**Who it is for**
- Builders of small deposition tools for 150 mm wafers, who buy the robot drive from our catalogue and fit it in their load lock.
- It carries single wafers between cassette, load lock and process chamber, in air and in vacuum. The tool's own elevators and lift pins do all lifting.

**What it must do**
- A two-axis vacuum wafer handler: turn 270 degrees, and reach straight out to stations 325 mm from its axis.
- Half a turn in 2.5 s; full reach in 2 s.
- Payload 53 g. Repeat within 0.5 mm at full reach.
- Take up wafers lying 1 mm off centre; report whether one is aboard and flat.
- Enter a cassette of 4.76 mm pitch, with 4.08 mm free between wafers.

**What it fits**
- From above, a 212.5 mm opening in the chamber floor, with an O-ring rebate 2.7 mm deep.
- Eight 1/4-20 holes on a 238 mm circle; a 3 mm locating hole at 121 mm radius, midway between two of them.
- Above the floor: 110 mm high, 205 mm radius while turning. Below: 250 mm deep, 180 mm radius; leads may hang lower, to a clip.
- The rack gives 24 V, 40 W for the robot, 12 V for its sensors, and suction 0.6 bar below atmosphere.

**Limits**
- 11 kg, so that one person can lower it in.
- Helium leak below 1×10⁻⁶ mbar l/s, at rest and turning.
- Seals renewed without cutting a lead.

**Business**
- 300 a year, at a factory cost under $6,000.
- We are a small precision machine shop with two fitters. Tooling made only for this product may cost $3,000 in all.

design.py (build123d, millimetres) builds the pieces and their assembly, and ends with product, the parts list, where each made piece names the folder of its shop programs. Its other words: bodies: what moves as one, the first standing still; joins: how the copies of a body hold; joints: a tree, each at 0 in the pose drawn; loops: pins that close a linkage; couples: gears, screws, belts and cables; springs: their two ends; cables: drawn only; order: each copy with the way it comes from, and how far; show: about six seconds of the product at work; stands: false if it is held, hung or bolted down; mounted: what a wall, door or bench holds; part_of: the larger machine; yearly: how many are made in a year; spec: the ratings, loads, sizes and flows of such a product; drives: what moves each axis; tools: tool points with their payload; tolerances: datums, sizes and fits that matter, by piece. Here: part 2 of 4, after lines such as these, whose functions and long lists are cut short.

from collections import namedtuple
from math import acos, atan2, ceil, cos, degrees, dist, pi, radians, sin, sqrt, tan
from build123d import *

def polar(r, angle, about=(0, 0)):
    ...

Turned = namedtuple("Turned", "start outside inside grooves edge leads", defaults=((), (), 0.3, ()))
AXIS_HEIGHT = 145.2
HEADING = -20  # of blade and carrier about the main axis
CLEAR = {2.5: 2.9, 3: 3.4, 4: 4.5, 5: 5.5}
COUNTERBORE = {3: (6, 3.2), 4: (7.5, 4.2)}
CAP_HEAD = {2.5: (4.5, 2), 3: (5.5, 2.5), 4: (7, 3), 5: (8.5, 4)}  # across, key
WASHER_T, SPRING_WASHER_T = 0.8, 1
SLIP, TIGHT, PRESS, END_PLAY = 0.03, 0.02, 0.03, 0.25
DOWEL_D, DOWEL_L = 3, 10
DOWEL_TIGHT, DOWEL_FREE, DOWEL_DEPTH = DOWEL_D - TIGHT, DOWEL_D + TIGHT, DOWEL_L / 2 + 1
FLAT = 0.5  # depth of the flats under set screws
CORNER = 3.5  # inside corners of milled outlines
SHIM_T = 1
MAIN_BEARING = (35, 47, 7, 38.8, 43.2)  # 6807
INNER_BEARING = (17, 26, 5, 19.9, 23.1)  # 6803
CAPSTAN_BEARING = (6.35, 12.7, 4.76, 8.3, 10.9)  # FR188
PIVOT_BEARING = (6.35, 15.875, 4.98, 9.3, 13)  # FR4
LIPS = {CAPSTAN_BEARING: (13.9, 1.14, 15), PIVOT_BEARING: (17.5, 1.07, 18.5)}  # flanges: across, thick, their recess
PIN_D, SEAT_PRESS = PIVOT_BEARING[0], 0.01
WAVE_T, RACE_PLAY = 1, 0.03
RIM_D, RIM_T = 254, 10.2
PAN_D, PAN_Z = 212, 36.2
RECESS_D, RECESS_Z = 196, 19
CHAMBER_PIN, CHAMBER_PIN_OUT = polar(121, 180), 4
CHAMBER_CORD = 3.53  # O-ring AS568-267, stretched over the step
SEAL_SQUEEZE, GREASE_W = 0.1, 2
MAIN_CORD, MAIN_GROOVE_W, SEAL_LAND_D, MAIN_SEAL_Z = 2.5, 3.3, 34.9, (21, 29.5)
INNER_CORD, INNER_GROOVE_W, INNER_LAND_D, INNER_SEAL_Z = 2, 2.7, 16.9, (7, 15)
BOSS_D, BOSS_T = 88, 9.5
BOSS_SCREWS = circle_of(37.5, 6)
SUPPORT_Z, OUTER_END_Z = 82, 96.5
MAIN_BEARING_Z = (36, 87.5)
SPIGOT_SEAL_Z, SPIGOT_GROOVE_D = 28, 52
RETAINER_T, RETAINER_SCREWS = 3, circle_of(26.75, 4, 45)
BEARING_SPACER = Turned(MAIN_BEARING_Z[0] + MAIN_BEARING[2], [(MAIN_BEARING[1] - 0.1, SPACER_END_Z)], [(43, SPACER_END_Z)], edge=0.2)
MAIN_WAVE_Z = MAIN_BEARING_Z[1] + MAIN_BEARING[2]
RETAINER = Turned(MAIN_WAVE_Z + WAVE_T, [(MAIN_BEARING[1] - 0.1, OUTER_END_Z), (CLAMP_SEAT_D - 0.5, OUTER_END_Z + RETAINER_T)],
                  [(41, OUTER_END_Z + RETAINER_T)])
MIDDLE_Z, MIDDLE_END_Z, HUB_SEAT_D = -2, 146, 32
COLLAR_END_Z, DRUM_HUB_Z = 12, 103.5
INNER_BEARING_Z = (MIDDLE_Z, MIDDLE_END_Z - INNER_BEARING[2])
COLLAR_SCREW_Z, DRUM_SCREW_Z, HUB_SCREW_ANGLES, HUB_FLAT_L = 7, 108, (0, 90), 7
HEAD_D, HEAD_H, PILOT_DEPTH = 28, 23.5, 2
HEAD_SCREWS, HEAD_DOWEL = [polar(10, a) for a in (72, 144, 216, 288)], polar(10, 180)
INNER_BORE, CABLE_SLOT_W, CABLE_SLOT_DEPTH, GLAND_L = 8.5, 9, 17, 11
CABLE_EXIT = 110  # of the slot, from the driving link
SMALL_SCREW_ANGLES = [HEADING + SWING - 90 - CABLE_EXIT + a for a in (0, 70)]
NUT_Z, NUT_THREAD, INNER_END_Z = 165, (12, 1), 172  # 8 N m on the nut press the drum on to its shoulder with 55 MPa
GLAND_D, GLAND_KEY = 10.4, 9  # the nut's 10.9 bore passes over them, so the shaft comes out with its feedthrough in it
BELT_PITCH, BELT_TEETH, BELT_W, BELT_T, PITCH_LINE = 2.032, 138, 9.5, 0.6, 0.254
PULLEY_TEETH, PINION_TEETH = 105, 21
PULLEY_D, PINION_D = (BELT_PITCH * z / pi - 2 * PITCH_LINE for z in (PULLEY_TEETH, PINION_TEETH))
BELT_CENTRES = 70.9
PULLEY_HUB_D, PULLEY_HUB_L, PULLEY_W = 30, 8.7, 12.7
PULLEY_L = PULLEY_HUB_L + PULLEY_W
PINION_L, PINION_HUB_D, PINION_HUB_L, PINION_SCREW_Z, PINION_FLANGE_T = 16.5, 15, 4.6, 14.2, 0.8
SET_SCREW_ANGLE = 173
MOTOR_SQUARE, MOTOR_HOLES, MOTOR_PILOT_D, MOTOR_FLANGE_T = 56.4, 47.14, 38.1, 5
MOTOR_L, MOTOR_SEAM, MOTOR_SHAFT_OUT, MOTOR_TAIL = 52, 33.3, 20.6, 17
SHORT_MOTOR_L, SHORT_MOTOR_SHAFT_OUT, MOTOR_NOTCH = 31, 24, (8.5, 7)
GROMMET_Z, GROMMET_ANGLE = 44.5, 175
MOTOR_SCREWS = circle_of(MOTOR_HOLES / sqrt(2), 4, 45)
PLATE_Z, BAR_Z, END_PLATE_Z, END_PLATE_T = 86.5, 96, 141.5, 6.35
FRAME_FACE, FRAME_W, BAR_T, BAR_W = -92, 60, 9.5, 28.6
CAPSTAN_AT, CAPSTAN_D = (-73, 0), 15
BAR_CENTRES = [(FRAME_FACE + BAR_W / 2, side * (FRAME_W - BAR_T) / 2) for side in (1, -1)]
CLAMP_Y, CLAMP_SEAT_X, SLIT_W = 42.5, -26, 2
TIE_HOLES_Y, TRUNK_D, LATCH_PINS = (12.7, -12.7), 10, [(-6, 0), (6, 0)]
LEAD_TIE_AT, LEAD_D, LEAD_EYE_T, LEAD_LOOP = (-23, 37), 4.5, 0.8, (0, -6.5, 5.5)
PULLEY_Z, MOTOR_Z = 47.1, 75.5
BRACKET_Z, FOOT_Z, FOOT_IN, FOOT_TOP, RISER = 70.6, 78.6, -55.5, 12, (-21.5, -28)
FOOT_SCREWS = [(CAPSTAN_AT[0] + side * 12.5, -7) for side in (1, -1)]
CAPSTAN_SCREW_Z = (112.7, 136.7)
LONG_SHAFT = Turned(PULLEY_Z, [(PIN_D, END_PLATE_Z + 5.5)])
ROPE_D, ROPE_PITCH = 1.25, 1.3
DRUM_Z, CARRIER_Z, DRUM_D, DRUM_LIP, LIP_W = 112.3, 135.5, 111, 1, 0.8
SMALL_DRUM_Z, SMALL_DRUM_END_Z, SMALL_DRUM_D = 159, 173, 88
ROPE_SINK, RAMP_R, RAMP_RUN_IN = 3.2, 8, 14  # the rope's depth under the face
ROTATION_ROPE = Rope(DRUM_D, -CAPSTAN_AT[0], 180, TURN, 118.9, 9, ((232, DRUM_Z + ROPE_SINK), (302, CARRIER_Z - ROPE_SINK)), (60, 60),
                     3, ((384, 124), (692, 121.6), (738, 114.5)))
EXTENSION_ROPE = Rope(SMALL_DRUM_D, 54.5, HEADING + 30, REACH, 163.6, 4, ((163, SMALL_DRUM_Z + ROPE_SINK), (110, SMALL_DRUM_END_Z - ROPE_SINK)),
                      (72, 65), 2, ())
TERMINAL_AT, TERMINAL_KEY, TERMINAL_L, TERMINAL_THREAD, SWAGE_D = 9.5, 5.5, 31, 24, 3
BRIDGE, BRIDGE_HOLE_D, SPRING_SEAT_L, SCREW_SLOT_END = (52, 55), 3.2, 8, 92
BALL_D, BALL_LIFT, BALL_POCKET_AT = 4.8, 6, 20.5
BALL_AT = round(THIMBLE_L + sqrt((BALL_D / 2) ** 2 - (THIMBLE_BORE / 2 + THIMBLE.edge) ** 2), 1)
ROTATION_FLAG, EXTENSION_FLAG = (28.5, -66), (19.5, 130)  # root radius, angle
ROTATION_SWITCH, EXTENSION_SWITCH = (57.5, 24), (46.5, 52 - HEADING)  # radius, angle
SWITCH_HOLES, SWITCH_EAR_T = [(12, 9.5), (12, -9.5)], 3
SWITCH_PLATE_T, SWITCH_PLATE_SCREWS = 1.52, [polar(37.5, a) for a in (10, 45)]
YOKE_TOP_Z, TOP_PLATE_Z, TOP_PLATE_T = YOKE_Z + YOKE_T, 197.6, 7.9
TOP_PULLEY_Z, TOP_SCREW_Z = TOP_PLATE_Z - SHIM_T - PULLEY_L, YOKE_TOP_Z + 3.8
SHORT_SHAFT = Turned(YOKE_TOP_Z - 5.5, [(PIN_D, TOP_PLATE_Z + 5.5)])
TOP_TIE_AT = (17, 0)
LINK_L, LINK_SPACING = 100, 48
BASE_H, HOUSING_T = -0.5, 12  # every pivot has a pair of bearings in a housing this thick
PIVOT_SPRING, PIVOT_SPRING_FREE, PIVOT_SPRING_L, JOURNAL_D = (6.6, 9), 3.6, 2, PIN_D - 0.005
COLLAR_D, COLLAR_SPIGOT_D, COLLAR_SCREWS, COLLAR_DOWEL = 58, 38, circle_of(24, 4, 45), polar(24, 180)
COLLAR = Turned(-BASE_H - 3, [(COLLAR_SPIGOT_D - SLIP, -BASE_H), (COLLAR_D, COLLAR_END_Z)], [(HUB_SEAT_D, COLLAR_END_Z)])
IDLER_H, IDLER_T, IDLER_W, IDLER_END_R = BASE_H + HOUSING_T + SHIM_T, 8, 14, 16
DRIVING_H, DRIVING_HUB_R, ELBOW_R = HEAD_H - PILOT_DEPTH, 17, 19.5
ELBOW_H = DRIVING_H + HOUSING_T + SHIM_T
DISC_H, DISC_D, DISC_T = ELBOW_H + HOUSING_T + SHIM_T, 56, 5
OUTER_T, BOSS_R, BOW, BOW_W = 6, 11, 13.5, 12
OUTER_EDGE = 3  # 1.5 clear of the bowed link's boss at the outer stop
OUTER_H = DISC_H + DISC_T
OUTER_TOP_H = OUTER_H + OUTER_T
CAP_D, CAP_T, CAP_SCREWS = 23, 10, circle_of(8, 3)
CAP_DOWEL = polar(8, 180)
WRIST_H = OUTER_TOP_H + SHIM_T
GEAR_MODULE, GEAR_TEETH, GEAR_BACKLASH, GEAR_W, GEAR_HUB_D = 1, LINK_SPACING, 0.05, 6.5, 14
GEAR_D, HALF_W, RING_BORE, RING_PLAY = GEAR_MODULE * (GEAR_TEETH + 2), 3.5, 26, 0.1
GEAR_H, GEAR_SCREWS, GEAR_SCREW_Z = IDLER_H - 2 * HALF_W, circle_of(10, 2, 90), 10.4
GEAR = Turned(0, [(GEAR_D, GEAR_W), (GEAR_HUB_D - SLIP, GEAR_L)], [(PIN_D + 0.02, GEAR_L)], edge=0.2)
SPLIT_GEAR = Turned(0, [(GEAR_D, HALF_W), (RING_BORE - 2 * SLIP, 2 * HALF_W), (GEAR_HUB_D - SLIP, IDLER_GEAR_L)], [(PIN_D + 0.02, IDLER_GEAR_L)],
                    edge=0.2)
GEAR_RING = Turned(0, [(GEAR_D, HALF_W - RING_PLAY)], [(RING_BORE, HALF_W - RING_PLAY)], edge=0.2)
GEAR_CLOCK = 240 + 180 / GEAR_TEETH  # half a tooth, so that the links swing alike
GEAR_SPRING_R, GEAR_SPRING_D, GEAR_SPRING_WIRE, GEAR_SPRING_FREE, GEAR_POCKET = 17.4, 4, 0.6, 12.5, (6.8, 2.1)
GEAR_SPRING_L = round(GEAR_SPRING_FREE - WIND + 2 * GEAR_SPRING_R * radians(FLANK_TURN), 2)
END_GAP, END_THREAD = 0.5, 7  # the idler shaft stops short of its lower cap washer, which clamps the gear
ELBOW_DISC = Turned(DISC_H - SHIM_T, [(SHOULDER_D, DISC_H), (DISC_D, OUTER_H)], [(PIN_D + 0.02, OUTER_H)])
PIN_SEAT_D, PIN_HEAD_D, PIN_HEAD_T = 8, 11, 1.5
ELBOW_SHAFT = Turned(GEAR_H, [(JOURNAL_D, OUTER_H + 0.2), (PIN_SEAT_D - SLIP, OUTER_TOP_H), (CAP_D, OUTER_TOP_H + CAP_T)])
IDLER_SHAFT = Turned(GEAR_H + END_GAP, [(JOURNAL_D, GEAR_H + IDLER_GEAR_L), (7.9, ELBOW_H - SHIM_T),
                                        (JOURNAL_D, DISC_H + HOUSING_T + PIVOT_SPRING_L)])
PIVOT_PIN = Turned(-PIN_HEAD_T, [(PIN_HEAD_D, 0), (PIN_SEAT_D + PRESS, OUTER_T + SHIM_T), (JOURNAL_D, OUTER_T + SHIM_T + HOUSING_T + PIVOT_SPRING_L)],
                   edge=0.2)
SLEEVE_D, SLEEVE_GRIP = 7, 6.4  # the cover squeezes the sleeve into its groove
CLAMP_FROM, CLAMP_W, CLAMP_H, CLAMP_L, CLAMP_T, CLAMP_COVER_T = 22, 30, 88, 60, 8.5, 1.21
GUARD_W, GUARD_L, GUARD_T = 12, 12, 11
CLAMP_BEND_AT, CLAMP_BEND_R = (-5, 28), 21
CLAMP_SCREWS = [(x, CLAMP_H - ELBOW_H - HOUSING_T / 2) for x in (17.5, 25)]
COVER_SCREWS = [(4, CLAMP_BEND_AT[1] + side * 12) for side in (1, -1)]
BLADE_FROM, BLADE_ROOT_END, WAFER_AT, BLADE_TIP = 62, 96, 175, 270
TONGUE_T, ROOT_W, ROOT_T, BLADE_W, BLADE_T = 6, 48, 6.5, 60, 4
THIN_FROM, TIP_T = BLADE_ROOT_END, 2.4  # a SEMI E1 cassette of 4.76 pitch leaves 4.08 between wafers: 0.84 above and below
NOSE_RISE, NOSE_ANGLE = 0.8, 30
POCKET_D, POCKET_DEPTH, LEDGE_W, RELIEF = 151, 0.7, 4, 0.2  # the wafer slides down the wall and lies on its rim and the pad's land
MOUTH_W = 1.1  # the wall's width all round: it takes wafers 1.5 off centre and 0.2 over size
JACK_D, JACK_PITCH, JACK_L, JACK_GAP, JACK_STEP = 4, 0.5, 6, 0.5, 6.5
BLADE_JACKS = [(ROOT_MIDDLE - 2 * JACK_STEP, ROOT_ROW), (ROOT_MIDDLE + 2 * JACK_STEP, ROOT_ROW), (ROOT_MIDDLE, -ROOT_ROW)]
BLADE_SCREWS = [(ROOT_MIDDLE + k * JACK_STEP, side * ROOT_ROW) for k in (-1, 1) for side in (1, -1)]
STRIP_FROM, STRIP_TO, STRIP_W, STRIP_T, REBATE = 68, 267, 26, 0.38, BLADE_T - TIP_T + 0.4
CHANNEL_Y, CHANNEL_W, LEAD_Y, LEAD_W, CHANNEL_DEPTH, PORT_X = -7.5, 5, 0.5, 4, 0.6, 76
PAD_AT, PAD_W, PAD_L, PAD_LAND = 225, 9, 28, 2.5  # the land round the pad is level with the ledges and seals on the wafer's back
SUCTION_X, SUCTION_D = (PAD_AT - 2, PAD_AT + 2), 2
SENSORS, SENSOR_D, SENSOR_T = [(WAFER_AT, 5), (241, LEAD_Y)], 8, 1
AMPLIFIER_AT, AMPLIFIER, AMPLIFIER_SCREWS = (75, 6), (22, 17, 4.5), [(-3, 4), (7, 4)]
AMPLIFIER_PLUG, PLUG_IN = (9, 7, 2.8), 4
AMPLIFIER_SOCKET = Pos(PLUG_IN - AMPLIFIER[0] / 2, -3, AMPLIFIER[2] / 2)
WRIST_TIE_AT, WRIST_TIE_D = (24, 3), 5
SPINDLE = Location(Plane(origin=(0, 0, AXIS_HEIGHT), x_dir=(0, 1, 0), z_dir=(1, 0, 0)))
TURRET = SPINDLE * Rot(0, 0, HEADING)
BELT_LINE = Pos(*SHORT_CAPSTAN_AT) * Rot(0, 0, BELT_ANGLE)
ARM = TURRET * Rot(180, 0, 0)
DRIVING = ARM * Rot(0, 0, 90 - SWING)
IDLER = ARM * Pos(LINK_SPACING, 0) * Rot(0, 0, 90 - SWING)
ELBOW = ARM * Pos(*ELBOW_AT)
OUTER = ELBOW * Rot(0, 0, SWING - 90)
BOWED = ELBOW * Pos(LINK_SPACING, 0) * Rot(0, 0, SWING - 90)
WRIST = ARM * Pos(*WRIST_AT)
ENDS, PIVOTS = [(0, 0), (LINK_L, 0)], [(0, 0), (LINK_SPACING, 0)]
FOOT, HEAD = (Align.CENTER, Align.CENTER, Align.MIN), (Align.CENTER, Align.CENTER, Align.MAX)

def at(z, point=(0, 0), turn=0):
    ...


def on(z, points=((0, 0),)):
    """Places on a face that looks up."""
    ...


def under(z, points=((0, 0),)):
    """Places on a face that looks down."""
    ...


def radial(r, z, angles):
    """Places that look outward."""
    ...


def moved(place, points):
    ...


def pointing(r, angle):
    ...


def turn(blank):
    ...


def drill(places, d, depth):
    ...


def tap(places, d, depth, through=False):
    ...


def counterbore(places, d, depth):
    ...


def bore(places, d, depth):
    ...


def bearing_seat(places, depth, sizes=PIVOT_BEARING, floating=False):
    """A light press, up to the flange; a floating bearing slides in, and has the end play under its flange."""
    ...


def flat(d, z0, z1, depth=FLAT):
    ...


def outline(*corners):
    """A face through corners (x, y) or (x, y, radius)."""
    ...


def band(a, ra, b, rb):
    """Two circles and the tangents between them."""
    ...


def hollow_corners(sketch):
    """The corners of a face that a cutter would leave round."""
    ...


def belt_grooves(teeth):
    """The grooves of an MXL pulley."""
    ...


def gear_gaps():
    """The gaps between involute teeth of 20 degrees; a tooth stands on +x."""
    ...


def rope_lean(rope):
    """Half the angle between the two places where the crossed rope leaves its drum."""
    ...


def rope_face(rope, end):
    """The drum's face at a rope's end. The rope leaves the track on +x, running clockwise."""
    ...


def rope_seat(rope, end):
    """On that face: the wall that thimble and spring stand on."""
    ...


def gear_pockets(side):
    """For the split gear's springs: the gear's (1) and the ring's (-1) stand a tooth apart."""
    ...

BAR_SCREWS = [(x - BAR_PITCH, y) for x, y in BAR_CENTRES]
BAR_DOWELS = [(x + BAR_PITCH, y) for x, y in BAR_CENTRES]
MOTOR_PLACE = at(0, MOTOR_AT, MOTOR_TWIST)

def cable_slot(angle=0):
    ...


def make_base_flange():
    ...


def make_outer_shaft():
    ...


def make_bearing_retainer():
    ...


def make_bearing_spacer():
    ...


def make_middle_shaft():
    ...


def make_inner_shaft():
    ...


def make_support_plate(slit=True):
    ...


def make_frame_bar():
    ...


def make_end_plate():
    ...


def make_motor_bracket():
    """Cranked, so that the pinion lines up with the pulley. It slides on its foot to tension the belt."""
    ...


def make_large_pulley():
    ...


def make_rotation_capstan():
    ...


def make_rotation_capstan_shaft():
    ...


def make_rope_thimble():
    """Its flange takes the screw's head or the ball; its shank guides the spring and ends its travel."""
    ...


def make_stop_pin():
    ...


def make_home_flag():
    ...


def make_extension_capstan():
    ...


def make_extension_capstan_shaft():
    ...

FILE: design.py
# ---- Arm
def make_top_collar():
    face, t = -BASE_H - COLLAR.start, COLLAR_END_Z + BASE_H
    with BuildPart() as part:
        turn(COLLAR)
        tap(under(face, moved(Rot(0, 0, HEADING), COLLAR_SCREWS)), 4, t, through=True)
        drill(under(face, moved(Rot(0, 0, HEADING), [COLLAR_DOWEL])), DOWEL_TIGHT, t)
        tap(radial(COLLAR_D / 2, COLLAR_SCREW_Z - COLLAR.start, HUB_SCREW_ANGLES), 4, COLLAR_D / 2 - 10, through=True)
    return part.part


def make_base_bracket():
    with BuildPart() as part:
        extrude(band((0, 0), COLLAR_D / 2 + 0.5, PIVOTS[1], BOSS_R + 2), HOUSING_T, dir=(0, 0, 1))
        bore(under(0), COLLAR_SPIGOT_D, HOUSING_T)
        counterbore(on(HOUSING_T, COLLAR_SCREWS), 4, HOUSING_T)
        drill(under(0, [COLLAR_DOWEL]), DOWEL_FREE, HOUSING_T)
        bearing_seat(on(HOUSING_T, PIVOTS[1:]) + under(0, PIVOTS[1:]), HOUSING_T)
    return part.part


def make_driving_link():
    head = Rot(0, 0, CABLE_EXIT)
    with BuildPart() as part:
        extrude(band(ENDS[0], DRIVING_HUB_R, ENDS[1], ELBOW_R), HOUSING_T, dir=(0, 0, 1))
        extrude(cable_slot(CABLE_EXIT), HOUSING_T, mode=Mode.SUBTRACT)
        extrude(band((33, 0), 12, (LINK_L - 27, 0), 13), HOUSING_T - 4, dir=(0, 0, 1), mode=Mode.SUBTRACT)  # lightening pocket
        drill(under(0), HEAD_D, PILOT_DEPTH)
        counterbore(on(HOUSING_T, moved(head, HEAD_SCREWS)), 3, HOUSING_T)
        drill(on(HOUSING_T, moved(head, [HEAD_DOWEL])), DOWEL_FREE, HOUSING_T)
        bearing_seat(on(HOUSING_T, ENDS[1:]) + under(0, ENDS[1:]), HOUSING_T)
    return part.part


def make_idler_link():
    with BuildPart() as part:
        with BuildSketch() as plan:
            Rectangle(LINK_L, IDLER_W, align=(Align.MIN, Align.CENTER))
            for centre, r in zip(ENDS, (BOSS_R, IDLER_END_R)):
                with Locations(centre):
                    Circle(r)
            fillet(hollow_corners(plan.sketch_local), 2 * CORNER)
        extrude(amount=IDLER_T)
        drill(on(IDLER_T), PIN_HEAD_D + 0.5, IDLER_T - OUTER_T)
        bore(on(OUTER_T), PIN_SEAT_D, OUTER_T)
        bore(under(0, ENDS[1:]), GEAR_HUB_D, IDLER_T)
        tap(on(IDLER_T, moved(Pos(LINK_L, 0), GEAR_SCREWS)), 3, IDLER_T, through=True)
    return part.part


def make_elbow_link():
    with BuildPart() as part:
        extrude(band(PIVOTS[0], ELBOW_R, PIVOTS[1], ELBOW_R), HOUSING_T, dir=(0, 0, 1))
        bearing_seat(on(HOUSING_T, PIVOTS) + under(0, PIVOTS), HOUSING_T)
        tap([Pos(CLAMP_FROM + x, ELBOW_R, HOUSING_T / 2) * Rot(-90, 0, 0) for x, _ in CLAMP_SCREWS], 3, 7.5)
    return part.part


def make_elbow_gear():
    """Stainless; it runs against the hard anodised split gear, with a film of PFPE vacuum grease."""
    with BuildPart() as part:
        turn(GEAR)
        extrude(gear_gaps(), GEAR_W, dir=(0, 0, 1), mode=Mode.SUBTRACT)
        tap(radial(GEAR_HUB_D / 2, GEAR_SCREW_Z, HUB_SCREW_ANGLES), 4, GEAR_HUB_D / 2 - 1, through=True)
    return part.part


def make_idler_gear():
    """The fixed half of the split gear. The play of its two screws times it."""
    with BuildPart() as part:
        turn(SPLIT_GEAR)
        extrude(gear_gaps(), HALF_W, dir=(0, 0, 1), mode=Mode.SUBTRACT)
        extrude(at(HALF_W) * gear_pockets(1), -GEAR_POCKET[1], mode=Mode.SUBTRACT)
        drill(on(2 * HALF_W, GEAR_SCREWS), CLEAR[3], 2 * HALF_W)
    return part.part


def make_gear_ring():
    """The sprung half. It turns on the idler gear's boss, under the idler link."""
    with BuildPart() as part:
        turn(GEAR_RING)
        extrude(gear_gaps(), HALF_W, dir=(0, 0, 1), mode=Mode.SUBTRACT)
        extrude(gear_pockets(-1), GEAR_POCKET[1], mode=Mode.SUBTRACT)
    return part.part


def make_elbow_shaft():
    top = OUTER_TOP_H + CAP_T - ELBOW_SHAFT.start
    with BuildPart() as part:
        turn(ELBOW_SHAFT)
        tap(under(0), 3, END_THREAD)
        tap(on(top, moved(Rot(0, 0, -GEAR_CLOCK), CAP_SCREWS)), 3, CAP_T, through=True)
        drill(on(top, moved(Rot(0, 0, -GEAR_CLOCK), [CAP_DOWEL])), DOWEL_FREE, CAP_T)
        flat(PIN_D, GEAR_SCREW_Z - HUB_FLAT_L / 2, GEAR_SCREW_Z + HUB_FLAT_L / 2)
    return part.part


def make_idler_shaft():
    with BuildPart() as part:
        turn(IDLER_SHAFT)
        tap(under(0) + on(IDLER_SHAFT.outside[-1][1] - IDLER_SHAFT.start), 3, END_THREAD)
    return part.part


def make_pivot_pin():
    with BuildPart() as part:
        turn(PIVOT_PIN)
        tap(on(PIVOT_PIN.outside[-1][1] - PIVOT_PIN.start), 3, END_THREAD)
    return part.part


def make_elbow_disc():
    with BuildPart() as part:
        turn(ELBOW_DISC)
        counterbore(under(SHIM_T, CAP_SCREWS), 3, DISC_T)
    return part.part


def make_outer_link():
    """Wide on the side away from the bowed link, and deeper between its two ends."""
    r, t = DISC_D / 2, DISC_T + OUTER_T
    with BuildPart() as part:
        with BuildSketch() as plan:
            add(outline((0, 0), (20, 12), (31, 12, 4), (38, OUTER_EDGE, 10), (LINK_L, OUTER_EDGE), (LINK_L + 7, -7), (74, -38.5, 8), (32.5, -34.3),
                        (22.3, -29.8), (38, -5, 2.6), (20, 0)))
            Circle(r)
            with Locations(ENDS[1]):
                Circle(BOSS_R)
            fillet(hollow_corners(plan.sketch_local), 2.1)
        extrude(amount=t)
        drill(under(0), DISC_D + 1, DISC_T)
        drill(under(0, ENDS[1:]), 2 * BOSS_R + 4, DISC_T)
        extrude(outline((32, -29, CORNER), (72, -33.5, CORNER), (84, -20, CORNER), (84, -2, CORNER), (45, -2, CORNER)), t - 3, dir=(0, 0, 1),
                mode=Mode.SUBTRACT)  # lightening pocket
        bore(on(t) + under(DISC_T, ENDS[1:]), PIN_SEAT_D, OUTER_T)
        drill(on(t, CAP_SCREWS), CLEAR[3], t)
        drill(on(t, [CAP_DOWEL]), DOWEL_TIGHT, t)
    return part.part

def make_bowed_link():
    """The second outer link, bowed to pass the elbow's discs."""
    with BuildPart() as part:
        with BuildSketch(Plane.XY.offset(DISC_T)) as plan:
            with BuildLine(mode=Mode.PRIVATE) as spine:
                ThreePointArc(ENDS[0], (LINK_L / 2, BOW), ENDS[1])
            SlotArc(spine.edge(), BOW_W)
            with Locations(*ENDS):
                Circle(BOSS_R)
            fillet(hollow_corners(plan.sketch_local), 2 * CORNER)
        extrude(amount=OUTER_T, dir=(0, 0, 1))
        Cylinder(BOSS_R, HOUSING_T, align=FOOT)
        bearing_seat(on(HOUSING_T) + under(0), HOUSING_T)
        bore(under(DISC_T, ENDS[1:]), PIN_SEAT_D, OUTER_T)
    return part.part


def make_wrist():
    side = ROOT_W / 2
    with BuildPart() as part:
        extrude(outline((-BOSS_R, -BOSS_R, BOSS_R - 0.1), (40, -BOSS_R, 12), (BLADE_FROM - 4, -side, 6), (BLADE_ROOT_END, -side, 3), (BLADE_ROOT_END, side, 3),
                        (BLADE_FROM - 4, side, 6), (40, BOSS_R, 12),
                        (-BOSS_R, BOSS_R, BOSS_R - 0.1)), HOUSING_T)
        with Locations((BLADE_FROM, 0, TONGUE_T)):
            Box(ROOT_W, 2 * ROOT_W, HOUSING_T, align=(Align.MIN, Align.CENTER, Align.MIN), mode=Mode.SUBTRACT)
        bearing_seat(on(HOUSING_T, PIVOTS) + under(0, PIVOTS), HOUSING_T)
        tap(on(TONGUE_T, BLADE_SCREWS), 3, TONGUE_T, through=True)
        tap(on(HOUSING_T, [WRIST_TIE_AT]), 3, HOUSING_T, through=True)
    return part.part


def strip_outline(play=0):
    x0, x1, y = STRIP_FROM + play, STRIP_TO - play, STRIP_W / 2 - play
    return outline((x0, -y, 5 - play), (x1, -y, 5 - play), (x1, y, 5 - play), (x0, y, 5 - play))


def make_blade(bevels=True):
    """The wafer lies in the pocket: in air the suction pad under it holds it, in vacuum the pocket's walls. A strip closes the two channels underneath."""
    root, side, under_tip, nose = ROOT_W / 2, BLADE_W / 2, BLADE_T - TIP_T, NOSE_RISE / tan(radians(NOSE_ANGLE))
    with BuildPart() as part:
        extrude(outline((BLADE_FROM, -root, 1), (BLADE_ROOT_END + 2, -root, 10), (BLADE_ROOT_END + 20, -side, 10), (BLADE_TIP - 30, -side, 20),
                        (BLADE_TIP, -20, 8), (BLADE_TIP, 20, 8),
                        (BLADE_TIP - 30, side, 20), (BLADE_ROOT_END + 20, side, 10), (BLADE_ROOT_END + 2, root, 10), (BLADE_FROM, root, 1)), ROOT_T)
        with Locations((BLADE_ROOT_END, 0, BLADE_T), (THIN_FROM, 0, under_tip - ROOT_T)):
            Box(BLADE_TIP, 2 * BLADE_W, ROOT_T, align=(Align.MIN, Align.CENTER, Align.MIN), mode=Mode.SUBTRACT)
        drill(on(BLADE_T, [(WAFER_AT, 0)]), POCKET_D, POCKET_DEPTH)
        drill(on(BLADE_T, [(WAFER_AT, 0)]), POCKET_D - 2 * LEDGE_W, POCKET_DEPTH + RELIEF)
        if bevels:
            with Locations((WAFER_AT, 0, BLADE_T)):
                Cone(POCKET_D / 2, POCKET_D / 2 + MOUTH_W, POCKET_DEPTH, align=HEAD, mode=Mode.SUBTRACT)
            with BuildSketch(Plane.XZ):
                for z, inward in ((BLADE_T, -1), (under_tip, 1)):
                    Polygon(*[(BLADE_TIP - nose, z), (BLADE_TIP, z), (BLADE_TIP, z + inward * NOSE_RISE)][::inward], align=None)
            extrude(amount=side, both=True, mode=Mode.SUBTRACT)
        with BuildSketch(Plane.XY.offset(BLADE_T - POCKET_DEPTH)):
            with Locations((PAD_AT, 0)):
                SlotOverall(PAD_L + 2 * PAD_LAND, PAD_W + 2 * PAD_LAND, rotation=90)
                SlotOverall(PAD_L, PAD_W, rotation=90, mode=Mode.SUBTRACT)
        extrude(amount=-RELIEF)
        extrude(strip_outline(), REBATE, mode=Mode.SUBTRACT)
        for y, w, end in ((CHANNEL_Y, CHANNEL_W, SUCTION_X[1]), (LEAD_Y, LEAD_W, SENSORS[1][0])):
            extrude(band((PORT_X, y), w / 2, (end, y), w / 2), REBATE + CHANNEL_DEPTH, dir=(0, 0, 1), mode=Mode.SUBTRACT)
        drill(on(ROOT_T, [(x, CHANNEL_Y) for x in SUCTION_X]), SUCTION_D, ROOT_T)
        drill(on(ROOT_T, SENSORS), SENSOR_D + 0.1, ROOT_T)
        tap(on(ROOT_T, [(PORT_X, CHANNEL_Y)]), 5, ROOT_T, through=True)
        drill(on(ROOT_T, [(PORT_X, LEAD_Y)]), 6, ROOT_T)
        tap(on(ROOT_T, moved(Pos(*AMPLIFIER_AT), AMPLIFIER_SCREWS)), 2.5, ROOT_T, through=True)
        drill(on(ROOT_T, BLADE_SCREWS), CLEAR[3], ROOT_T)
        tap(on(ROOT_T, BLADE_JACKS), JACK_D, ROOT_T, through=True)
    return part.part


def make_channel_strip():
    with BuildPart() as part:
        extrude(strip_outline(0.15), STRIP_T)
    return part.part


def make_cable_clamp(ramp=True):
    with BuildPart() as part:
        Box(CLAMP_W, CLAMP_L, CLAMP_T, align=Align.MIN)
        with BuildSketch(Plane.XZ):
            Polygon((0, 0), (CLAMP_W - GUARD_W if ramp else 0, -GUARD_T), (CLAMP_W, -GUARD_T), (CLAMP_W, 0), align=None)
        extrude(amount=-GUARD_L)
        with BuildSketch(Plane.XY.offset(CLAMP_T)):
            with Locations(CLAMP_BEND_AT):
                Circle(CLAMP_BEND_R + SLEEVE_D / 2 + 0.1)
                Circle(CLAMP_BEND_R - SLEEVE_D / 2 - 0.1, mode=Mode.SUBTRACT)
        extrude(amount=-SLEEVE_GRIP, mode=Mode.SUBTRACT)
        counterbore(on(CLAMP_T, CLAMP_SCREWS), 3, CLAMP_T)
        tap(on(CLAMP_T, COVER_SCREWS), 2.5, CLAMP_T, through=True)
    return part.part


def make_clamp_cover():
    with BuildPart() as part:
        extrude(outline((0, 0, 1), (CLAMP_W, 0, 1), (CLAMP_W, CLAMP_L, 1), (0, CLAMP_L, 1)), CLAMP_COVER_T)
        drill(on(CLAMP_COVER_T, COVER_SCREWS), CLEAR[2.5], CLAMP_COVER_T)
    return part.part


# ---- Bought parts
def hexagon_socket(z, key, depth):
    with BuildSketch(Plane.XY.offset(z)) as socket:
        RegularPolygon(key / 2, 6, major_radius=False)
    extrude(socket.sketch, -depth, mode=Mode.SUBTRACT)


def make_cap_screw(d, length):
    across, key = CAP_HEAD[d]
    with BuildPart() as part:
        Cylinder(across / 2, d, align=FOOT)
        Cylinder(d / 2, length, align=HEAD)
        chamfer([part.edges().sort_by(Axis.Z)[k] for k in (0, -1)], 0.1 * d)
        hexagon_socket(d, key, 0.55 * d)
    return part.part


def make_hexagon_bolt(d, length, key, t):
    with BuildPart() as part:
        with BuildSketch():
            RegularPolygon(key / 2, 6, major_radius=False)
        extrude(amount=t)
        Cylinder(d / 2, length, align=HEAD)
        chamfer(part.edges().sort_by(Axis.Z)[0], 0.1 * d)
    return part.part


def make_set_screw(d, length):
    with BuildPart() as part:
        Cylinder(d / 2, length, align=HEAD)
        chamfer(part.edges().sort_by(Axis.Z)[0], 0.12 * d)
        hexagon_socket(0, d / 2, 0.45 * d)
    return part.part


def make_rope_terminal():
    """Swaged on the rope at z = 0, tapped from the other end."""
    with BuildPart() as part:
        with BuildSketch(Plane.XY.offset(TERMINAL_L)):
            RegularPolygon(TERMINAL_KEY / 2, 6, major_radius=False)
        extrude(amount=-TERMINAL_THREAD - 1)
        Cylinder(SWAGE_D / 2, TERMINAL_L - TERMINAL_THREAD, align=FOOT)
        drill(on(TERMINAL_L), 3, TERMINAL_THREAD)
        drill(under(0), ROPE_D + 0.05, TERMINAL_L - TERMINAL_THREAD - 0.5)
    return part.part


def make_rope_ball():
    with BuildPart() as part:
        Sphere(BALL_D / 2)
        Hole(ROPE_D / 2 + 0.02)
    return part.part


def make_pan_screw():
    with BuildPart() as part:
        Cylinder(2.8, 2.4, align=FOOT)
        fillet(part.edges().sort_by(Axis.Z)[-1], 1.2)
        Cylinder(1.5, 8, align=HEAD)
        with Locations(at(2.4), at(2.4, turn=90)):
            Box(3, 0.7, 1.4, align=HEAD, mode=Mode.SUBTRACT)
    return part.part


def make_ring(bore, across, t):
    with BuildPart() as part:
        Cylinder(across / 2, t, align=FOOT)
        Hole(bore / 2)
    return part.part


def make_nut(d, key, t, collar=0):
    with BuildPart() as part:
        with BuildSketch():
            RegularPolygon(key / 2, 6, major_radius=False)
        extrude(amount=t)
        Cylinder(key / 2 - 0.2, t + collar, align=FOOT)
        Hole(d / 2)
    return part.part


def make_dowel(d, length):
    with BuildPart() as part:
        turn(Turned(0, [(d, length)]))
    return part.part


def make_o_ring(bore, cord):
    with BuildPart() as part:
        Torus((bore + cord) / 2, cord / 2)
    return part.part


def ball_row(sizes, play=0, mode=Mode.ADD):
    """The arm's inner rings slide on their shafts and are held by their balls alone; these are drawn as one ring"""
    bore, across, width, inner, outer = sizes
    if sizes == PIVOT_BEARING:
        with Locations(at(width / 2)):
            Torus((inner + outer) / 4, (across - bore) / 8 + play, mode=mode)


def make_inner_ring(sizes):
    bore, _, width, across, _ = sizes
    with BuildPart() as part:
        turn(Turned(0, [(across, width)], [(bore, width)], edge=0.15))
        ball_row(sizes, RACE_PLAY, Mode.SUBTRACT)
    return part.part


def make_outer_ring(sizes):
    """With its two shields."""
    _, across, width, inner, bore = sizes
    with BuildPart() as part:
        turn(Turned(0, [(across, width - LIPS[sizes][1]), (LIPS[sizes][0], width)] if sizes in LIPS else [(across, width)],
                    [(bore, 0.3), (inner + 0.1, width - 0.3), (bore, width)], edge=0.15))
        ball_row(sizes)
    return part.part


def motor_case(length):
    """Flange, pilot and the room that the rotor turns in."""
    with BuildSketch() as flange:
        RectangleRounded(MOTOR_SQUARE, MOTOR_SQUARE, 4.5)
    extrude(flange.sketch, MOTOR_FLANGE_T)
    Cylinder(MOTOR_PILOT_D / 2, 1.6, align=HEAD)
    drill(on(MOTOR_FLANGE_T, MOTOR_SCREWS), 4.5, MOTOR_FLANGE_T)
    drill(on(length - 5), 32.4, length - 10)


def make_rotation_motor():
    with BuildPart() as part:
        turn(Turned(0, [(MOTOR_SQUARE - 0.2, MOTOR_L)], grooves=[(MOTOR_SQUARE - 1, MOTOR_SEAM, 0.5)], edge=1))
        motor_case(MOTOR_L)
        drill(on(MOTOR_L), PIN_D + 0.05, MOTOR_L + 2)
    return part.part


def make_motor_grommet():
    with BuildPart() as part:
        with Locations((MOTOR_SQUARE / 2, 0)):
            Box(6, 5, 7)
        Cylinder(MOTOR_SQUARE / 2 - 0.1, 7, mode=Mode.SUBTRACT)
    return part.part


def make_extension_motor():
    with BuildPart() as part:
        with BuildSketch():
            RectangleRounded(MOTOR_SQUARE, MOTOR_SQUARE, 4.5)
        extrude(amount=SHORT_MOTOR_L)
        drill(on(SHORT_MOTOR_L, MOTOR_SCREWS), COUNTERBORE[4][0], SHORT_MOTOR_L - MOTOR_FLANGE_T)
        with Locations(at(MOTOR_FLANGE_T)):  # the corners are open round the screws' heads
            with GridLocations(MOTOR_SQUARE, MOTOR_SQUARE, 2, 2):
                Box(MOTOR_NOTCH[0] * 2, MOTOR_NOTCH[0] * 2, MOTOR_NOTCH[1], align=FOOT, mode=Mode.SUBTRACT)
        motor_case(SHORT_MOTOR_L)
        drill(on(SHORT_MOTOR_L - 1), PIN_D + 0.05, SHORT_MOTOR_L + 1)
    return part.part


def make_motor_rotor(length, out, tail):
    with BuildPart() as part:
        with Locations(at(-out)):
            Cylinder(PIN_D / 2, out + length + tail, align=FOOT)
        chamfer(part.edges().filter_by(GeomType.CIRCLE), 0.4)
        with Locations(at(5.1)):
            Cylinder(16, length - 10.2, align=FOOT)
        flat(PIN_D, -out, -1.7)
    return part.part


def make_pinion():
    with BuildPart() as part:
        Cylinder(PINION_D / 2, PINION_L, align=FOOT)
        extrude(belt_grooves(PINION_TEETH), PINION_L, mode=Mode.SUBTRACT)
        with Locations(at(PINION_FLANGE_T), at(PINION_L - PINION_HUB_L)):
            Cylinder(PINION_D / 2 + 2, PINION_FLANGE_T, align=HEAD)
        with Locations(at(PINION_L)):
            Cylinder(PINION_HUB_D / 2, PINION_HUB_L, align=HEAD)
        with BuildSketch():
            Circle(PIN_D / 2 + 0.01)
            split(bisect_by=Plane.YZ.offset(PIN_D / 2 - FLAT + 0.01), keep=Keep.BOTTOM)
        extrude(amount=PINION_L, mode=Mode.SUBTRACT)
        tap(radial(PINION_HUB_D / 2, PINION_SCREW_Z, HUB_SCREW_ANGLES), 3, PINION_HUB_D / 2 - 1, through=True)
    return part.part


def make_belt():
    """Its back; the teeth lie in the pulleys' grooves."""
    with BuildPart() as part:
        for grow, mode in ((BELT_T, Mode.ADD), (0, Mode.SUBTRACT)):
            extrude(band((0, 0), PULLEY_D / 2 + grow, (BELT_CENTRES, 0), PINION_D / 2 + grow), BELT_W, dir=(0, 0, 1), mode=mode)
    return part.part


def make_rope(rope):
    """Round the capstan several times, across to the drum, round it, and back. Drawn endless between its two ends."""
    big, small, lean = (rope.drum_d + ROPE_D) / 2 + 0.02, (CAPSTAN_D + ROPE_D) / 2 + 0.02, rope_lean(rope)
    coil, last, walk = 360 * (rope.turns + 1) - 2 * lean, 360 * rope.laps - lean, ROPE_PITCH * big / small / 360
    count, top, (back, forth), (lower, upper) = ceil(coil / 30), rope.coil_z + ROPE_PITCH * coil / 360, rope.travel, rope.ends
    knots = [(lean, top), (lean + forth, top + walk * forth), (lean + upper[0], upper[1]), *rope.closing,
             (last - lower[0], lower[1]), (last + back, rope.coil_z + walk * back), (last, rope.coil_z)]
    level = lambda a: next(z0 + (z1 - z0) * (a - a0) / (a1 - a0) for (a0, z0), (a1, z1) in zip(knots, knots[1:]) if a <= a1 or a1 == last) - rope.coil_z
    coils = [(180 + lean + coil * k / count, ROPE_PITCH * coil / 360 * k / count) for k in range(count + 1)]
    steps = 30 * rope.laps
    wraps = [lean + (last - lean) * k / steps for k in range(steps + 1)]
    way = [(Vector(*polar(small, a, (rope.centres, 0)), z), Vector(*polar(1, a + 90), ROPE_PITCH / (2 * pi * small))) for a, z in coils]
    way += [(Vector(*polar(big, -a), level(a)), Vector(*polar(1, -a - 90), (level(a + 12) - level(a - 12)) / radians(24) / big)) for a in wraps]
    skin = []
    for length in (way[-20:-10], way[-11:] + way[:-19]):
        points, tangents = zip(*length)
        with BuildPart() as part:
            with BuildLine() as path:
                Spline(*points, tangents=[t.normalized() for t in tangents], tangent_scalars=[1] * len(points))
            with BuildSketch(Plane(points[0], z_dir=tangents[0])):
                Circle(ROPE_D / 2)
            sweep(path=path.line)
        skin += part.faces().filter_by(GeomType.PLANE, reverse=True)
    return Part([Solid(Shell(skin))])


def make_home_switch():
    with BuildPart() as part:
        Box(16, 7, 22, align=(Align.MIN, Align.CENTER, Align.MIN))
        with Locations((12, 0)):
            Box(8, 25, SWITCH_EAR_T, align=FOOT)
        with Locations((0, 0, 15.5)):
            Box(18, 7, 5, mode=Mode.SUBTRACT)
        drill(on(SWITCH_EAR_T, SWITCH_HOLES), 3.2, SWITCH_EAR_T)
    return part.part


def make_wafer_sensor():
    with BuildPart() as part:
        Cylinder(SENSOR_D / 2, SENSOR_T, align=FOOT)
    return part.part


def make_amplifier_plug(play=0):
    """It enters along +x; a rib keys it."""
    length, w, t = AMPLIFIER_PLUG
    with BuildPart() as part:
        Box(length, w + 2 * play, t + 2 * play, align=(Align.MAX, Align.CENTER, Align.CENTER))
        with Locations((0, w / 2)):
            Box(PLUG_IN, 1.2 + 2 * play, 1 + 2 * play, align=(Align.MAX, Align.CENTER, Align.CENTER))
    return part.part


def make_sensor_amplifier():
    """The electrodes' leads enter from below; they are potted in the blade's hole."""
    with BuildPart() as part:
        Box(*AMPLIFIER, align=FOOT)
        fillet(part.edges().filter_by(Axis.Z), 1)
        drill(on(AMPLIFIER[2], AMPLIFIER_SCREWS), CLEAR[2.5], AMPLIFIER[2])
        add(AMPLIFIER_SOCKET * make_amplifier_plug(0.03), mode=Mode.SUBTRACT)
    return part.part


def make_feedthrough():
    """Its gland grips tube and lead on the air side, so that no twist reaches the potting."""
    with BuildPart() as part:
        turn(Turned(-12, [(INNER_BORE - 0.1, 0), (GLAND_D, 2), (INNER_BORE, GLAND_L)]))
        with BuildSketch(Plane.XY.offset(16)):
            RegularPolygon(GLAND_KEY / 2, 6, major_radius=False)
        extrude(amount=GLAND_L - 5)
    return part.part


def make_suction_fitting():
    with BuildPart() as part:
        Cylinder(2.5, 3.5, align=HEAD)
        with BuildSketch():
            RegularPolygon(3.5, 6, major_radius=False)
        extrude(amount=7)
        with Locations(Pos(0, 0, 4.5) * Rot(0, -90, 0)):
            Cylinder(1.3, 9, align=FOOT)
            Cylinder(0.7, 9, align=FOOT, mode=Mode.SUBTRACT)
        drill(under(-3.5), 2, 9)
    return part.part


def tie_loop(bundle):
    return Pos(-0.7, -8.8, 3.5 + bundle / 2)


def make_tie_mount(bundle):
    with BuildPart() as part:
        with Locations((-0.7, -3)):
            Box(8, 19, 2, align=FOOT)
        with Locations((-0.7, -8.5)):
            Box(8, 8, 3, align=FOOT)
        with Locations((-0.7, 5.25)):
            Box(8, 2.5, 3, align=FOOT)
        drill(on(2), CLEAR[3], 2)
        with Locations(tie_loop(bundle) * Rot(0, 90, 0) * Rot(0, 0, -90)):
            add(make_cable_tie(bundle))
    return part.part


def make_cable_tie(bundle):
    with BuildPart() as part:
        Cylinder(bundle / 2 + 0.8, 2.5)
        with Locations((bundle / 2 + 1.5, 0)):
            Box(3, 4.5, 4)
        Hole(bundle / 2)
    return part.part


def make_lead_tie():
    """Its eye lies under the screw's head."""
    with BuildPart() as part:
        Cylinder(3.4, LEAD_EYE_T, align=FOOT)
        Box(2.5, -LEAD_LOOP[1] + 1, LEAD_EYE_T, align=(Align.CENTER, Align.MAX, Align.MIN))
        with Locations(LEAD_LOOP[:2]):
            Box(2.5, 2, LEAD_LOOP[2] - LEAD_D / 2 - 0.2, align=FOOT)
        with Locations(Pos(*LEAD_LOOP) * Rot(0, -90, 0)):
            add(make_cable_tie(LEAD_D))
        drill(on(LEAD_EYE_T), CLEAR[3], LEAD_EYE_T)
    return part.part


def make_plug(length, w, t):
    """A ribbed rectangular plug with a windowed latch bar and two sloping wings; its wires enter at z = 0."""
    with BuildPart() as part:
        Box(w, t, length, align=FOOT)
        with Locations((-w / 4, 0)):
            Box(w / 3, t + 3, length, align=FOOT)
        with Locations(*(Pos(x * w / 3, side * t / 2, length * z) for x, z in ((0.4, 0.45), (1, 0.2)) for side in (1, -1))):
            Box(1.6, 2, length * 0.3)
        with Locations(*(Pos(-w / 4, side * (t + 3) / 2, length * z) for z in (0.18, 0.68) for side in (1, -1))):
            Box(w / 9, 2.4, length * 0.24, mode=Mode.SUBTRACT)
        with Locations(*(Pos(w / 4, side * t / 2, length * 0.25) for side in (1, -1))):
            Box(1, 2, length * 0.3, mode=Mode.SUBTRACT)
        with BuildSketch(Plane.XZ):
            Polygon((w / 2, 0.28 * length), (w / 2 + 2.5, 0.32 * length), (w / 2 + 0.8, 0.68 * length), (w / 2, 0.68 * length), align=None)
            mirror(about=Plane.YZ)
        extrude(amount=t / 4, both=True)
        with Locations(at(0), at(length)):
            with GridLocations(w / 3.3, t / 2.2, 3, 2):
                Cylinder(w / 9, 8, mode=Mode.SUBTRACT)
    return part.part


def make_small_plug(length, w, t):
    """An in-line pair: the seam between its halves, and a rib that keys them."""
    with BuildPart() as part:
        Box(w, t, length, align=FOOT)
        chamfer(part.edges().filter_by(Axis.Z), 0.8)
        with Locations(*(Pos(0, side * t / 2, length / 2) for side in (1, -1))):
            Box(w, 0.8, 0.5, mode=Mode.SUBTRACT)
        with Locations((0, -t / 2, length / 2)):
            Box(1.2, 1.2, length * 0.6)
    return part.part


def make_white_plug():
    with BuildPart() as part:
        extrude(outline((0, -6), (14, -6), (21, -2.5, 1.5), (21, 3, 1.5), (14, 6), (0, 6)), 5)
        drill(on(5, [(17.5, 0), (13.5, 0)]), 3, 5)
    return part.part


def make_hooded_plug(length):
    """The hood of a rack plug, with the seams of its two halves; its latch stands on the far end."""
    with BuildPart() as part:
        Box(24, 17, length, align=FOOT)
        chamfer(part.edges(), 1.5)
        drill(on(length, LATCH_PINS), 3, 6)
        with Locations(Pos(0, 8.5, length * 0.55), Pos(0, -8.5, length * 0.55)):
            Box(24, 1, 0.8, mode=Mode.SUBTRACT)
        with Locations(Pos(0, 8.5), Pos(0, -8.5)):
            Box(0.6, 1, length * 0.55, align=FOOT, mode=Mode.SUBTRACT)
    return part.part


def make_plug_latch():
    """Two flat barbed arms, and the screw that holds them."""
    with BuildPart() as part:
        with Locations(*LATCH_PINS):
            Cylinder(1.505, 5, align=HEAD)
        Box(17, 6, 1.2, align=FOOT)
        with BuildSketch(Plane.XZ):
            Polygon((4.5, 0), (7.5, 0), (7.5, 5), (8.6, 5.5), (6.4, 10), (5, 10), align=None)
            mirror(about=Plane.YZ)
        extrude(amount=2.5, both=True)
        with Locations(at(3.4) * Rot(90, 0, 0)):
            Cylinder(2.6, 8)
            Cylinder(1, 8, mode=Mode.SUBTRACT)
    return part.part


# ---- Where fastenings and bearings stand
def within(frame, places):
    return [frame * p for p in places]


def both_faces(frame, z, point):
    return within(frame, under(z, [point]) + on(z + HOUSING_T, [point]))


TOP = TURRET * BELT_LINE
CAPSTAN = SPINDLE * at(0, CAPSTAN_AT, SET_SCREW_ANGLE)
TOP_CAPSTAN = TOP * Rot(0, 0, 180)
MOTOR = SPINDLE * MOTOR_PLACE
GROMMET = MOTOR * at(MOTOR_Z + GROMMET_Z, turn=GROMMET_ANGLE)
TOP_MOTOR = TOP * Pos(BELT_CENTRES, 0)
TOP_MOTOR_Z = TOP_PLATE_Z + TOP_PLATE_T
BELT_OFFSET = PULLEY_L - BELT_W - 0.7
PINION_OFFSET = BELT_OFFSET - PINION_FLANGE_T - 0.4
PINIONS = [MOTOR * at(PULLEY_Z + PINION_OFFSET), TOP_MOTOR * at(TOP_PULLEY_Z + PINION_OFFSET)]
PULLEYS = [CAPSTAN * at(PULLEY_Z), TOP_CAPSTAN * at(TOP_PULLEY_Z)]
ROPES = (ROTATION_ROPE, EXTENSION_ROPE)
ROPE_SEATS = [SPINDLE * rope_face(rope, end) * rope_seat(rope, end) * at(-ROPE_SINK) * Rot(0, 90, 0) for end in (0, 1) for rope in ROPES]
TERMINALS, BALLS = [p * at(TERMINAL_AT - BRIDGE[1]) for p in ROPE_SEATS[:2]], [p * at(BALL_AT) for p in ROPE_SEATS[2:]]
DRUM_BODIES = ("turret", "driving link")
FLAGS = [SPINDLE * pointing(*ROTATION_FLAG) * under(DRUM_Z)[0], SPINDLE * pointing(*EXTENSION_FLAG) * at(SMALL_DRUM_END_Z)]
SWITCHES = [SPINDLE * pointing(*ROTATION_SWITCH) * at(BAR_Z + SWITCH_PLATE_T), TURRET * pointing(*EXTENSION_SWITCH) * at(YOKE_TOP_Z)]
LINK_GEAR = OUTER * at(GEAR_H, turn=GEAR_CLOCK)
IDLER_GEAR = IDLER * at(GEAR_H, ENDS[1])
GEAR_SPRINGS = [IDLER_GEAR * at(HALF_W) * pointing(GEAR_SPRING_R, a) * Rot(90, 0, 0) * at(-GEAR_SPRING_L / 2) for a in (0, 180)]
CLAMP = ELBOW * Location(Plane(origin=(CLAMP_FROM, ELBOW_R, CLAMP_H), x_dir=(1, 0, 0), z_dir=(0, 1, 0)))
BLADE = WRIST * at(WRIST_H + TONGUE_T + JACK_GAP)
BLADE_AMPLIFIER = BLADE * at(ROOT_T, AMPLIFIER_AT)
TIE_MOUNT = SPINDLE * Location(Plane(origin=(FRAME_FACE, TIE_HOLES_Y[1], END_PLATE_Z + END_PLATE_T / 2), x_dir=(0, 0, 1), z_dir=(-1, 0, 0)))
LEAD_TIE = SPINDLE * under(SUPPORT_Z, [LEAD_TIE_AT])[0] * Rot(0, 0, 148)
TOP_TIE, WRIST_TIE = TOP * at(TOP_MOTOR_Z, TOP_TIE_AT, 90), WRIST * at(WRIST_H + HOUSING_T, WRIST_TIE_AT)
PINS = [IDLER * under(IDLER_H + OUTER_T + PIN_HEAD_T)[0], *(link * at(OUTER_H - PIN_HEAD_T, ENDS[1]) for link in (OUTER, BOWED))]
# Bearings of the capstans and the arm: places, housing, the housing's body, shaft, the shaft's body
CAPSTAN_SETS = [
    (within(SPINDLE, on(BAR_Z, [CAPSTAN_AT])), "Support plate-1", "frame", "Rotation capstan shaft-1", "rotation capstan"),
    (within(SPINDLE, under(END_PLATE_Z, [CAPSTAN_AT])), "End plate-1", "frame", "Rotation capstan shaft-1", "rotation capstan"),
    (within(TOP, on(YOKE_TOP_Z)), "Carrier yoke-1", "turret", "Extension capstan shaft-1", "extension capstan"),
    (within(TOP, under(TOP_PLATE_Z)), "Motor plate-1", "turret", "Extension capstan shaft-1", "extension capstan"),
]
PIVOT_SETS = [
    (both_faces(ARM, BASE_H, PIVOTS[1]), "Base bracket-1", "turret", "Pivot pin-1", "idler link"),
    (both_faces(ELBOW, DRIVING_H, PIVOTS[0]), "Driving link-1", "driving link", "Elbow shaft-1", "outer link"),
    (both_faces(ELBOW, ELBOW_H, PIVOTS[0]), "Elbow link-1", "elbow link", "Elbow shaft-1", "outer link"),
    (both_faces(ELBOW, ELBOW_H, PIVOTS[1]), "Elbow link-1", "elbow link", "Idler shaft-1", "idler link"),
    (both_faces(ELBOW, DISC_H, PIVOTS[1]), "Bowed link-1", "bowed link", "Idler shaft-1", "idler link"),
    (both_faces(WRIST, WRIST_H, PIVOTS[0]), "Wrist-1", "wrist", "Pivot pin-2", "outer link"),
    (both_faces(WRIST, WRIST_H, PIVOTS[1]), "Wrist-1", "wrist", "Pivot pin-3", "bowed link"),
]
CAPSTAN_BEARINGS, PIVOT_BEARINGS = ([(p * at(-sizes[2]), *rest) for places, *rest in sets for p in places]
                                    for sizes, sets in ((CAPSTAN_BEARING, CAPSTAN_SETS), (PIVOT_BEARING, PIVOT_SETS)))
# One spring serves both pairs of a shaft. The elbow shaft's stands on the gear's hub, the others under their cap washers
PIVOT_SPRINGS = [*within(IDLER, under(BASE_H)), *within(ELBOW, under(DRIVING_H) + on(DISC_H + HOUSING_T, PIVOTS[1:])),
                 *within(WRIST, on(WRIST_H + HOUSING_T, PIVOTS))]
PIVOT_CAPS = [PIVOT_SPRINGS[0] * at(PIVOT_SPRING_L), *within(ELBOW, under(GEAR_H, PIVOTS)), *(p * at(PIVOT_SPRING_L) for p in PIVOT_SPRINGS[2:])]
SHIMS = [TOP * at(TOP_PLATE_Z - SHIM_T), ELBOW * at(ELBOW_H - SHIM_T)]
LEVELLING_SHIMS = [BOWED * at(z - SHIM_T) for z in (ELBOW_H, DISC_H)]
ARM_DOWELS = [ARM * at(BASE_H, COLLAR_DOWEL), DRIVING * Rot(0, 0, CABLE_EXIT) * at(HEAD_H, HEAD_DOWEL), OUTER * at(OUTER_TOP_H, CAP_DOWEL)]
SUNK = {d: depth for d, (_, depth) in COUNTERBORE.items()}
BOSS_SEATS = within(SPINDLE, on(PAN_Z + BOSS_T, BOSS_SCREWS))

FOOT_SEATS = within(SPINDLE, under(FOOT_Z, FOOT_SCREWS))
MOTOR_SEATS = within(MOTOR, on(MOTOR_Z + MOTOR_FLANGE_T, MOTOR_SCREWS))
TOP_NUT_SEATS = within(TOP_MOTOR, under(TOP_PLATE_Z, MOTOR_SCREWS))


def set_screws(frame, d, z, angles, length, depth=FLAT):
    """The first bears on the shaft's flat, the second on its round."""
    return [frame * radial(d / 2 - (depth if k == 0 else 0) + length, z, [a])[0] for k, a in enumerate(angles)]


CAPSTAN_SET_SCREWS = [*(set_screws(CAPSTAN, PIN_D, z, [0], 4)[0] for z in CAPSTAN_SCREW_Z), *set_screws(TOP_CAPSTAN, PIN_D, TOP_SCREW_Z, HUB_SCREW_ANGLES, 4)]
HUB_SET_SCREWS = [p for z in (COLLAR_SCREW_Z, DRUM_SCREW_Z) for p in set_screws(SPINDLE, HUB_SEAT_D - SLIP, z, HUB_SCREW_ANGLES, 8, 2 * FLAT - SLIP / 2)]


def hanging(x, y, z, angle, roll=0):
    """A place on the harness, its z turned from +x toward +z by the angle."""
    return Pos(x, y, z + AXIS_HEIGHT) * Rot(0, 90 - angle, 0) * Rot(0, 0, roll)


RED_PLUGS = [hanging(227, -5, 33, 22), hanging(99.5, -116, -61, -68, 20)]
MOTOR_PLUG = RED_PLUGS[1] * at(16)
HOODED_PLUGS = [hanging(291, 12, -67, 211), hanging(280, -6, -60, 33)]
HOOD_L = (40, 28)
TOP_PLUG, TOP_PLUG_L = TOP * Pos(76, 44, TOP_MOTOR_Z + 8) * Rot(0, -90, 0) * Rot(0, 0, 90), 28
COUPLING, COUPLING_L = hanging(246, 30, -26, -49), 16
# The blade lead's plug and the bare tube pass through the shaft nut, the drum and the inner bearings
LEAD_PLUG, INTERLOCK_PLUG, SMALL_PLUG = hanging(217, -38, -4, -49), hanging(160.5, -100, -15, 130), (11, 8, 6)

if __name__ == "__main__":
    screw = {size: make_cap_screw(*size) for size in ((2.5, 8), (3, 6), (3, 8), (3, 12), (3, 45), (4, 12), (4, 16), (4, 20), (4, 35), (5, 20))}
    set_screw = {size: make_set_screw(*size) for size in ((3, 4), (4, 4), (JACK_D, JACK_L), (4, 8), (4, 10))}
    thimble, shim = make_rope_thimble(), make_ring(6.4, 9, SHIM_T)
    dowel, washer, spring_washer = make_dowel(DOWEL_D, DOWEL_L), make_ring(4.3, 9, WASHER_T), make_ring(5.3, 9.2, SPRING_WASHER_T)
    bearing = {sizes: (make_outer_ring(sizes), make_inner_ring(sizes)) for sizes in (MAIN_BEARING, INNER_BEARING, CAPSTAN_BEARING, PIVOT_BEARING)}
    pulley, pinion, belt, flag, switch = make_large_pulley(), make_pinion(), make_belt(), make_home_flag(), make_home_switch()
    frame_bar, pivot_pin, stop_pin = make_frame_bar(), make_pivot_pin(), make_stop_pin()
    assembly = Compound(children=[
        SPINDLE * make_base_flange(),  # Base flange-1
        SPINDLE * at(RIM_T + CHAMBER_PIN_OUT - DOWEL_L, CHAMBER_PIN) * dowel,  # Chamber dowel-1
        SPINDLE * at(RIM_T + CHAMBER_CORD / 2) * make_o_ring(PAN_D - 0.2, CHAMBER_CORD),  # Chamber O-ring-1
        SPINDLE * at(RECESS_Z) * make_outer_shaft(),  # Outer shaft-1
        SPINDLE * at(SPIGOT_SEAL_Z + MAIN_GROOVE_W / 2) * make_o_ring(SPIGOT_GROOVE_D - 0.5, MAIN_CORD),  # Spigot O-ring-1
        *[SPINDLE * at(z + MAIN_GROOVE_W / 2) * make_o_ring(SEAL_LAND_D - SEAL_SQUEEZE * MAIN_CORD, MAIN_CORD) for z in MAIN_SEAL_Z],  # Middle shaft seal
        *[p * make_ring(5.3, 10, 1) for p in BOSS_SEATS],  # Boss washer
        *[p * at(1) * spring_washer for p in BOSS_SEATS],  # Boss spring washer
        *[p * at(1 + SPRING_WASHER_T) * screw[5, 20] for p in BOSS_SEATS],  # Boss screw
        *[SPINDLE * at(z) * bearing[MAIN_BEARING][0] for z in MAIN_BEARING_Z],  # Main bearing outer ring
        *[SPINDLE * at(z) * bearing[MAIN_BEARING][1] for z in MAIN_BEARING_Z],  # Main bearing inner ring
        SPINDLE * at(BEARING_SPACER.start) * make_bearing_spacer(),  # Bearing spacer-1
        SPINDLE * at(MAIN_WAVE_Z) * make_ring(42, 46.5, WAVE_T),  # Main wave spring-1
        SPINDLE * at(RETAINER.start) * make_bearing_retainer(),  # Bearing retainer-1
        *[SPINDLE * p * screw[3, 8] for p in on(OUTER_END_Z + RETAINER_T, RETAINER_SCREWS)],  # Retainer screw
        SPINDLE * at(MIDDLE_Z) * make_middle_shaft(),  # Middle shaft-1
        *[SPINDLE * at(z + INNER_GROOVE_W / 2) * make_o_ring(INNER_LAND_D - SEAL_SQUEEZE * INNER_CORD, INNER_CORD) for z in INNER_SEAL_Z],  # Inner shaft seal
        *[SPINDLE * at(z) * bearing[INNER_BEARING][0] for z in INNER_BEARING_Z],  # Inner bearing outer ring
        *[SPINDLE * at(z) * bearing[INNER_BEARING][1] for z in INNER_BEARING_Z],  # Inner bearing inner ring
        SPINDLE * at(-HEAD_H, turn=SMALL_SCREW_ANGLES[0]) * make_inner_shaft(),  # Inner shaft-1
        SPINDLE * at(INNER_END_Z - 12) * make_feedthrough(),  # Feedthrough-1
        SPINDLE * at(MIDDLE_END_Z) * make_ring(17.2, 20.5, WAVE_T),  # Inner wave spring-1
        SPINDLE * at(SUPPORT_Z) * make_support_plate(),  # Support plate-1
        SPINDLE * Pos(CLAMP_SEAT_X, CLAMP_Y, (PLATE_Z + BAR_Z) / 2) * Rot(0, -90, 0) * screw[4, 35],  # Clamp screw-1
        *[SPINDLE * p * frame_bar for p in on(BAR_Z, BAR_CENTRES)],  # Frame bar
        SPINDLE * at(END_PLATE_Z, CAPSTAN_AT) * make_end_plate(),  # End plate-1
        *[SPINDLE * p * dowel for z in (BAR_Z, END_PLATE_Z) for p in on(z - DOWEL_L / 2, BAR_DOWELS)],  # Frame dowel
        *[SPINDLE * p * screw[4, 12] for p in under(PLATE_Z + SUNK[4], BAR_SCREWS) + on(END_PLATE_Z + END_PLATE_T - SUNK[4], BAR_SCREWS)],  # Frame screw
        CAPSTAN * at(LONG_SHAFT.start) * make_rotation_capstan_shaft(),  # Rotation capstan shaft-1
        CAPSTAN * at(BAR_Z) * make_rotation_capstan(),  # Rotation capstan-1
        TOP_CAPSTAN * at(SHORT_SHAFT.start) * make_extension_capstan_shaft(),  # Extension capstan shaft-1
        TOP_CAPSTAN * at(YOKE_TOP_Z) * make_extension_capstan(),  # Extension capstan-1
        *[p * set_screw[3, 4] for p in CAPSTAN_SET_SCREWS],  # Capstan set screw
        *[p * pulley for p in PULLEYS],  # Large pulley
        *[set_screws(p, PIN_D, PULLEY_HUB_L / 2, [0], 10)[0] * set_screw[4, 10] for p in PULLEYS],  # Pulley set screw
        SPINDLE * at(BRACKET_Z) * make_motor_bracket(),  # Motor bracket-1
        *[p * washer for p in FOOT_SEATS + MOTOR_SEATS + TOP_NUT_SEATS],  # Washer
        *[p * at(WASHER_T) * make_ring(4.1, 7.6, SPRING_WASHER_T) for p in FOOT_SEATS],  # Bracket spring washer
        *[p * at(WASHER_T + SPRING_WASHER_T) * make_hexagon_bolt(4, 16, 7, 2.8) for p in FOOT_SEATS],  # Bracket screw
        MOTOR * at(MOTOR_Z) * make_rotation_motor(),  # Rotation motor-1
        MOTOR * at(MOTOR_Z) * make_motor_rotor(MOTOR_L, MOTOR_SHAFT_OUT, MOTOR_TAIL),  # Rotation motor rotor-1
        GROMMET * make_motor_grommet(),  # Rotation motor grommet-1
        *[p * at(WASHER_T) * screw[4, 12] for p in MOTOR_SEATS],  # Motor screw
        TOP_MOTOR * at(TOP_MOTOR_Z) * make_extension_motor(),  # Extension motor-1
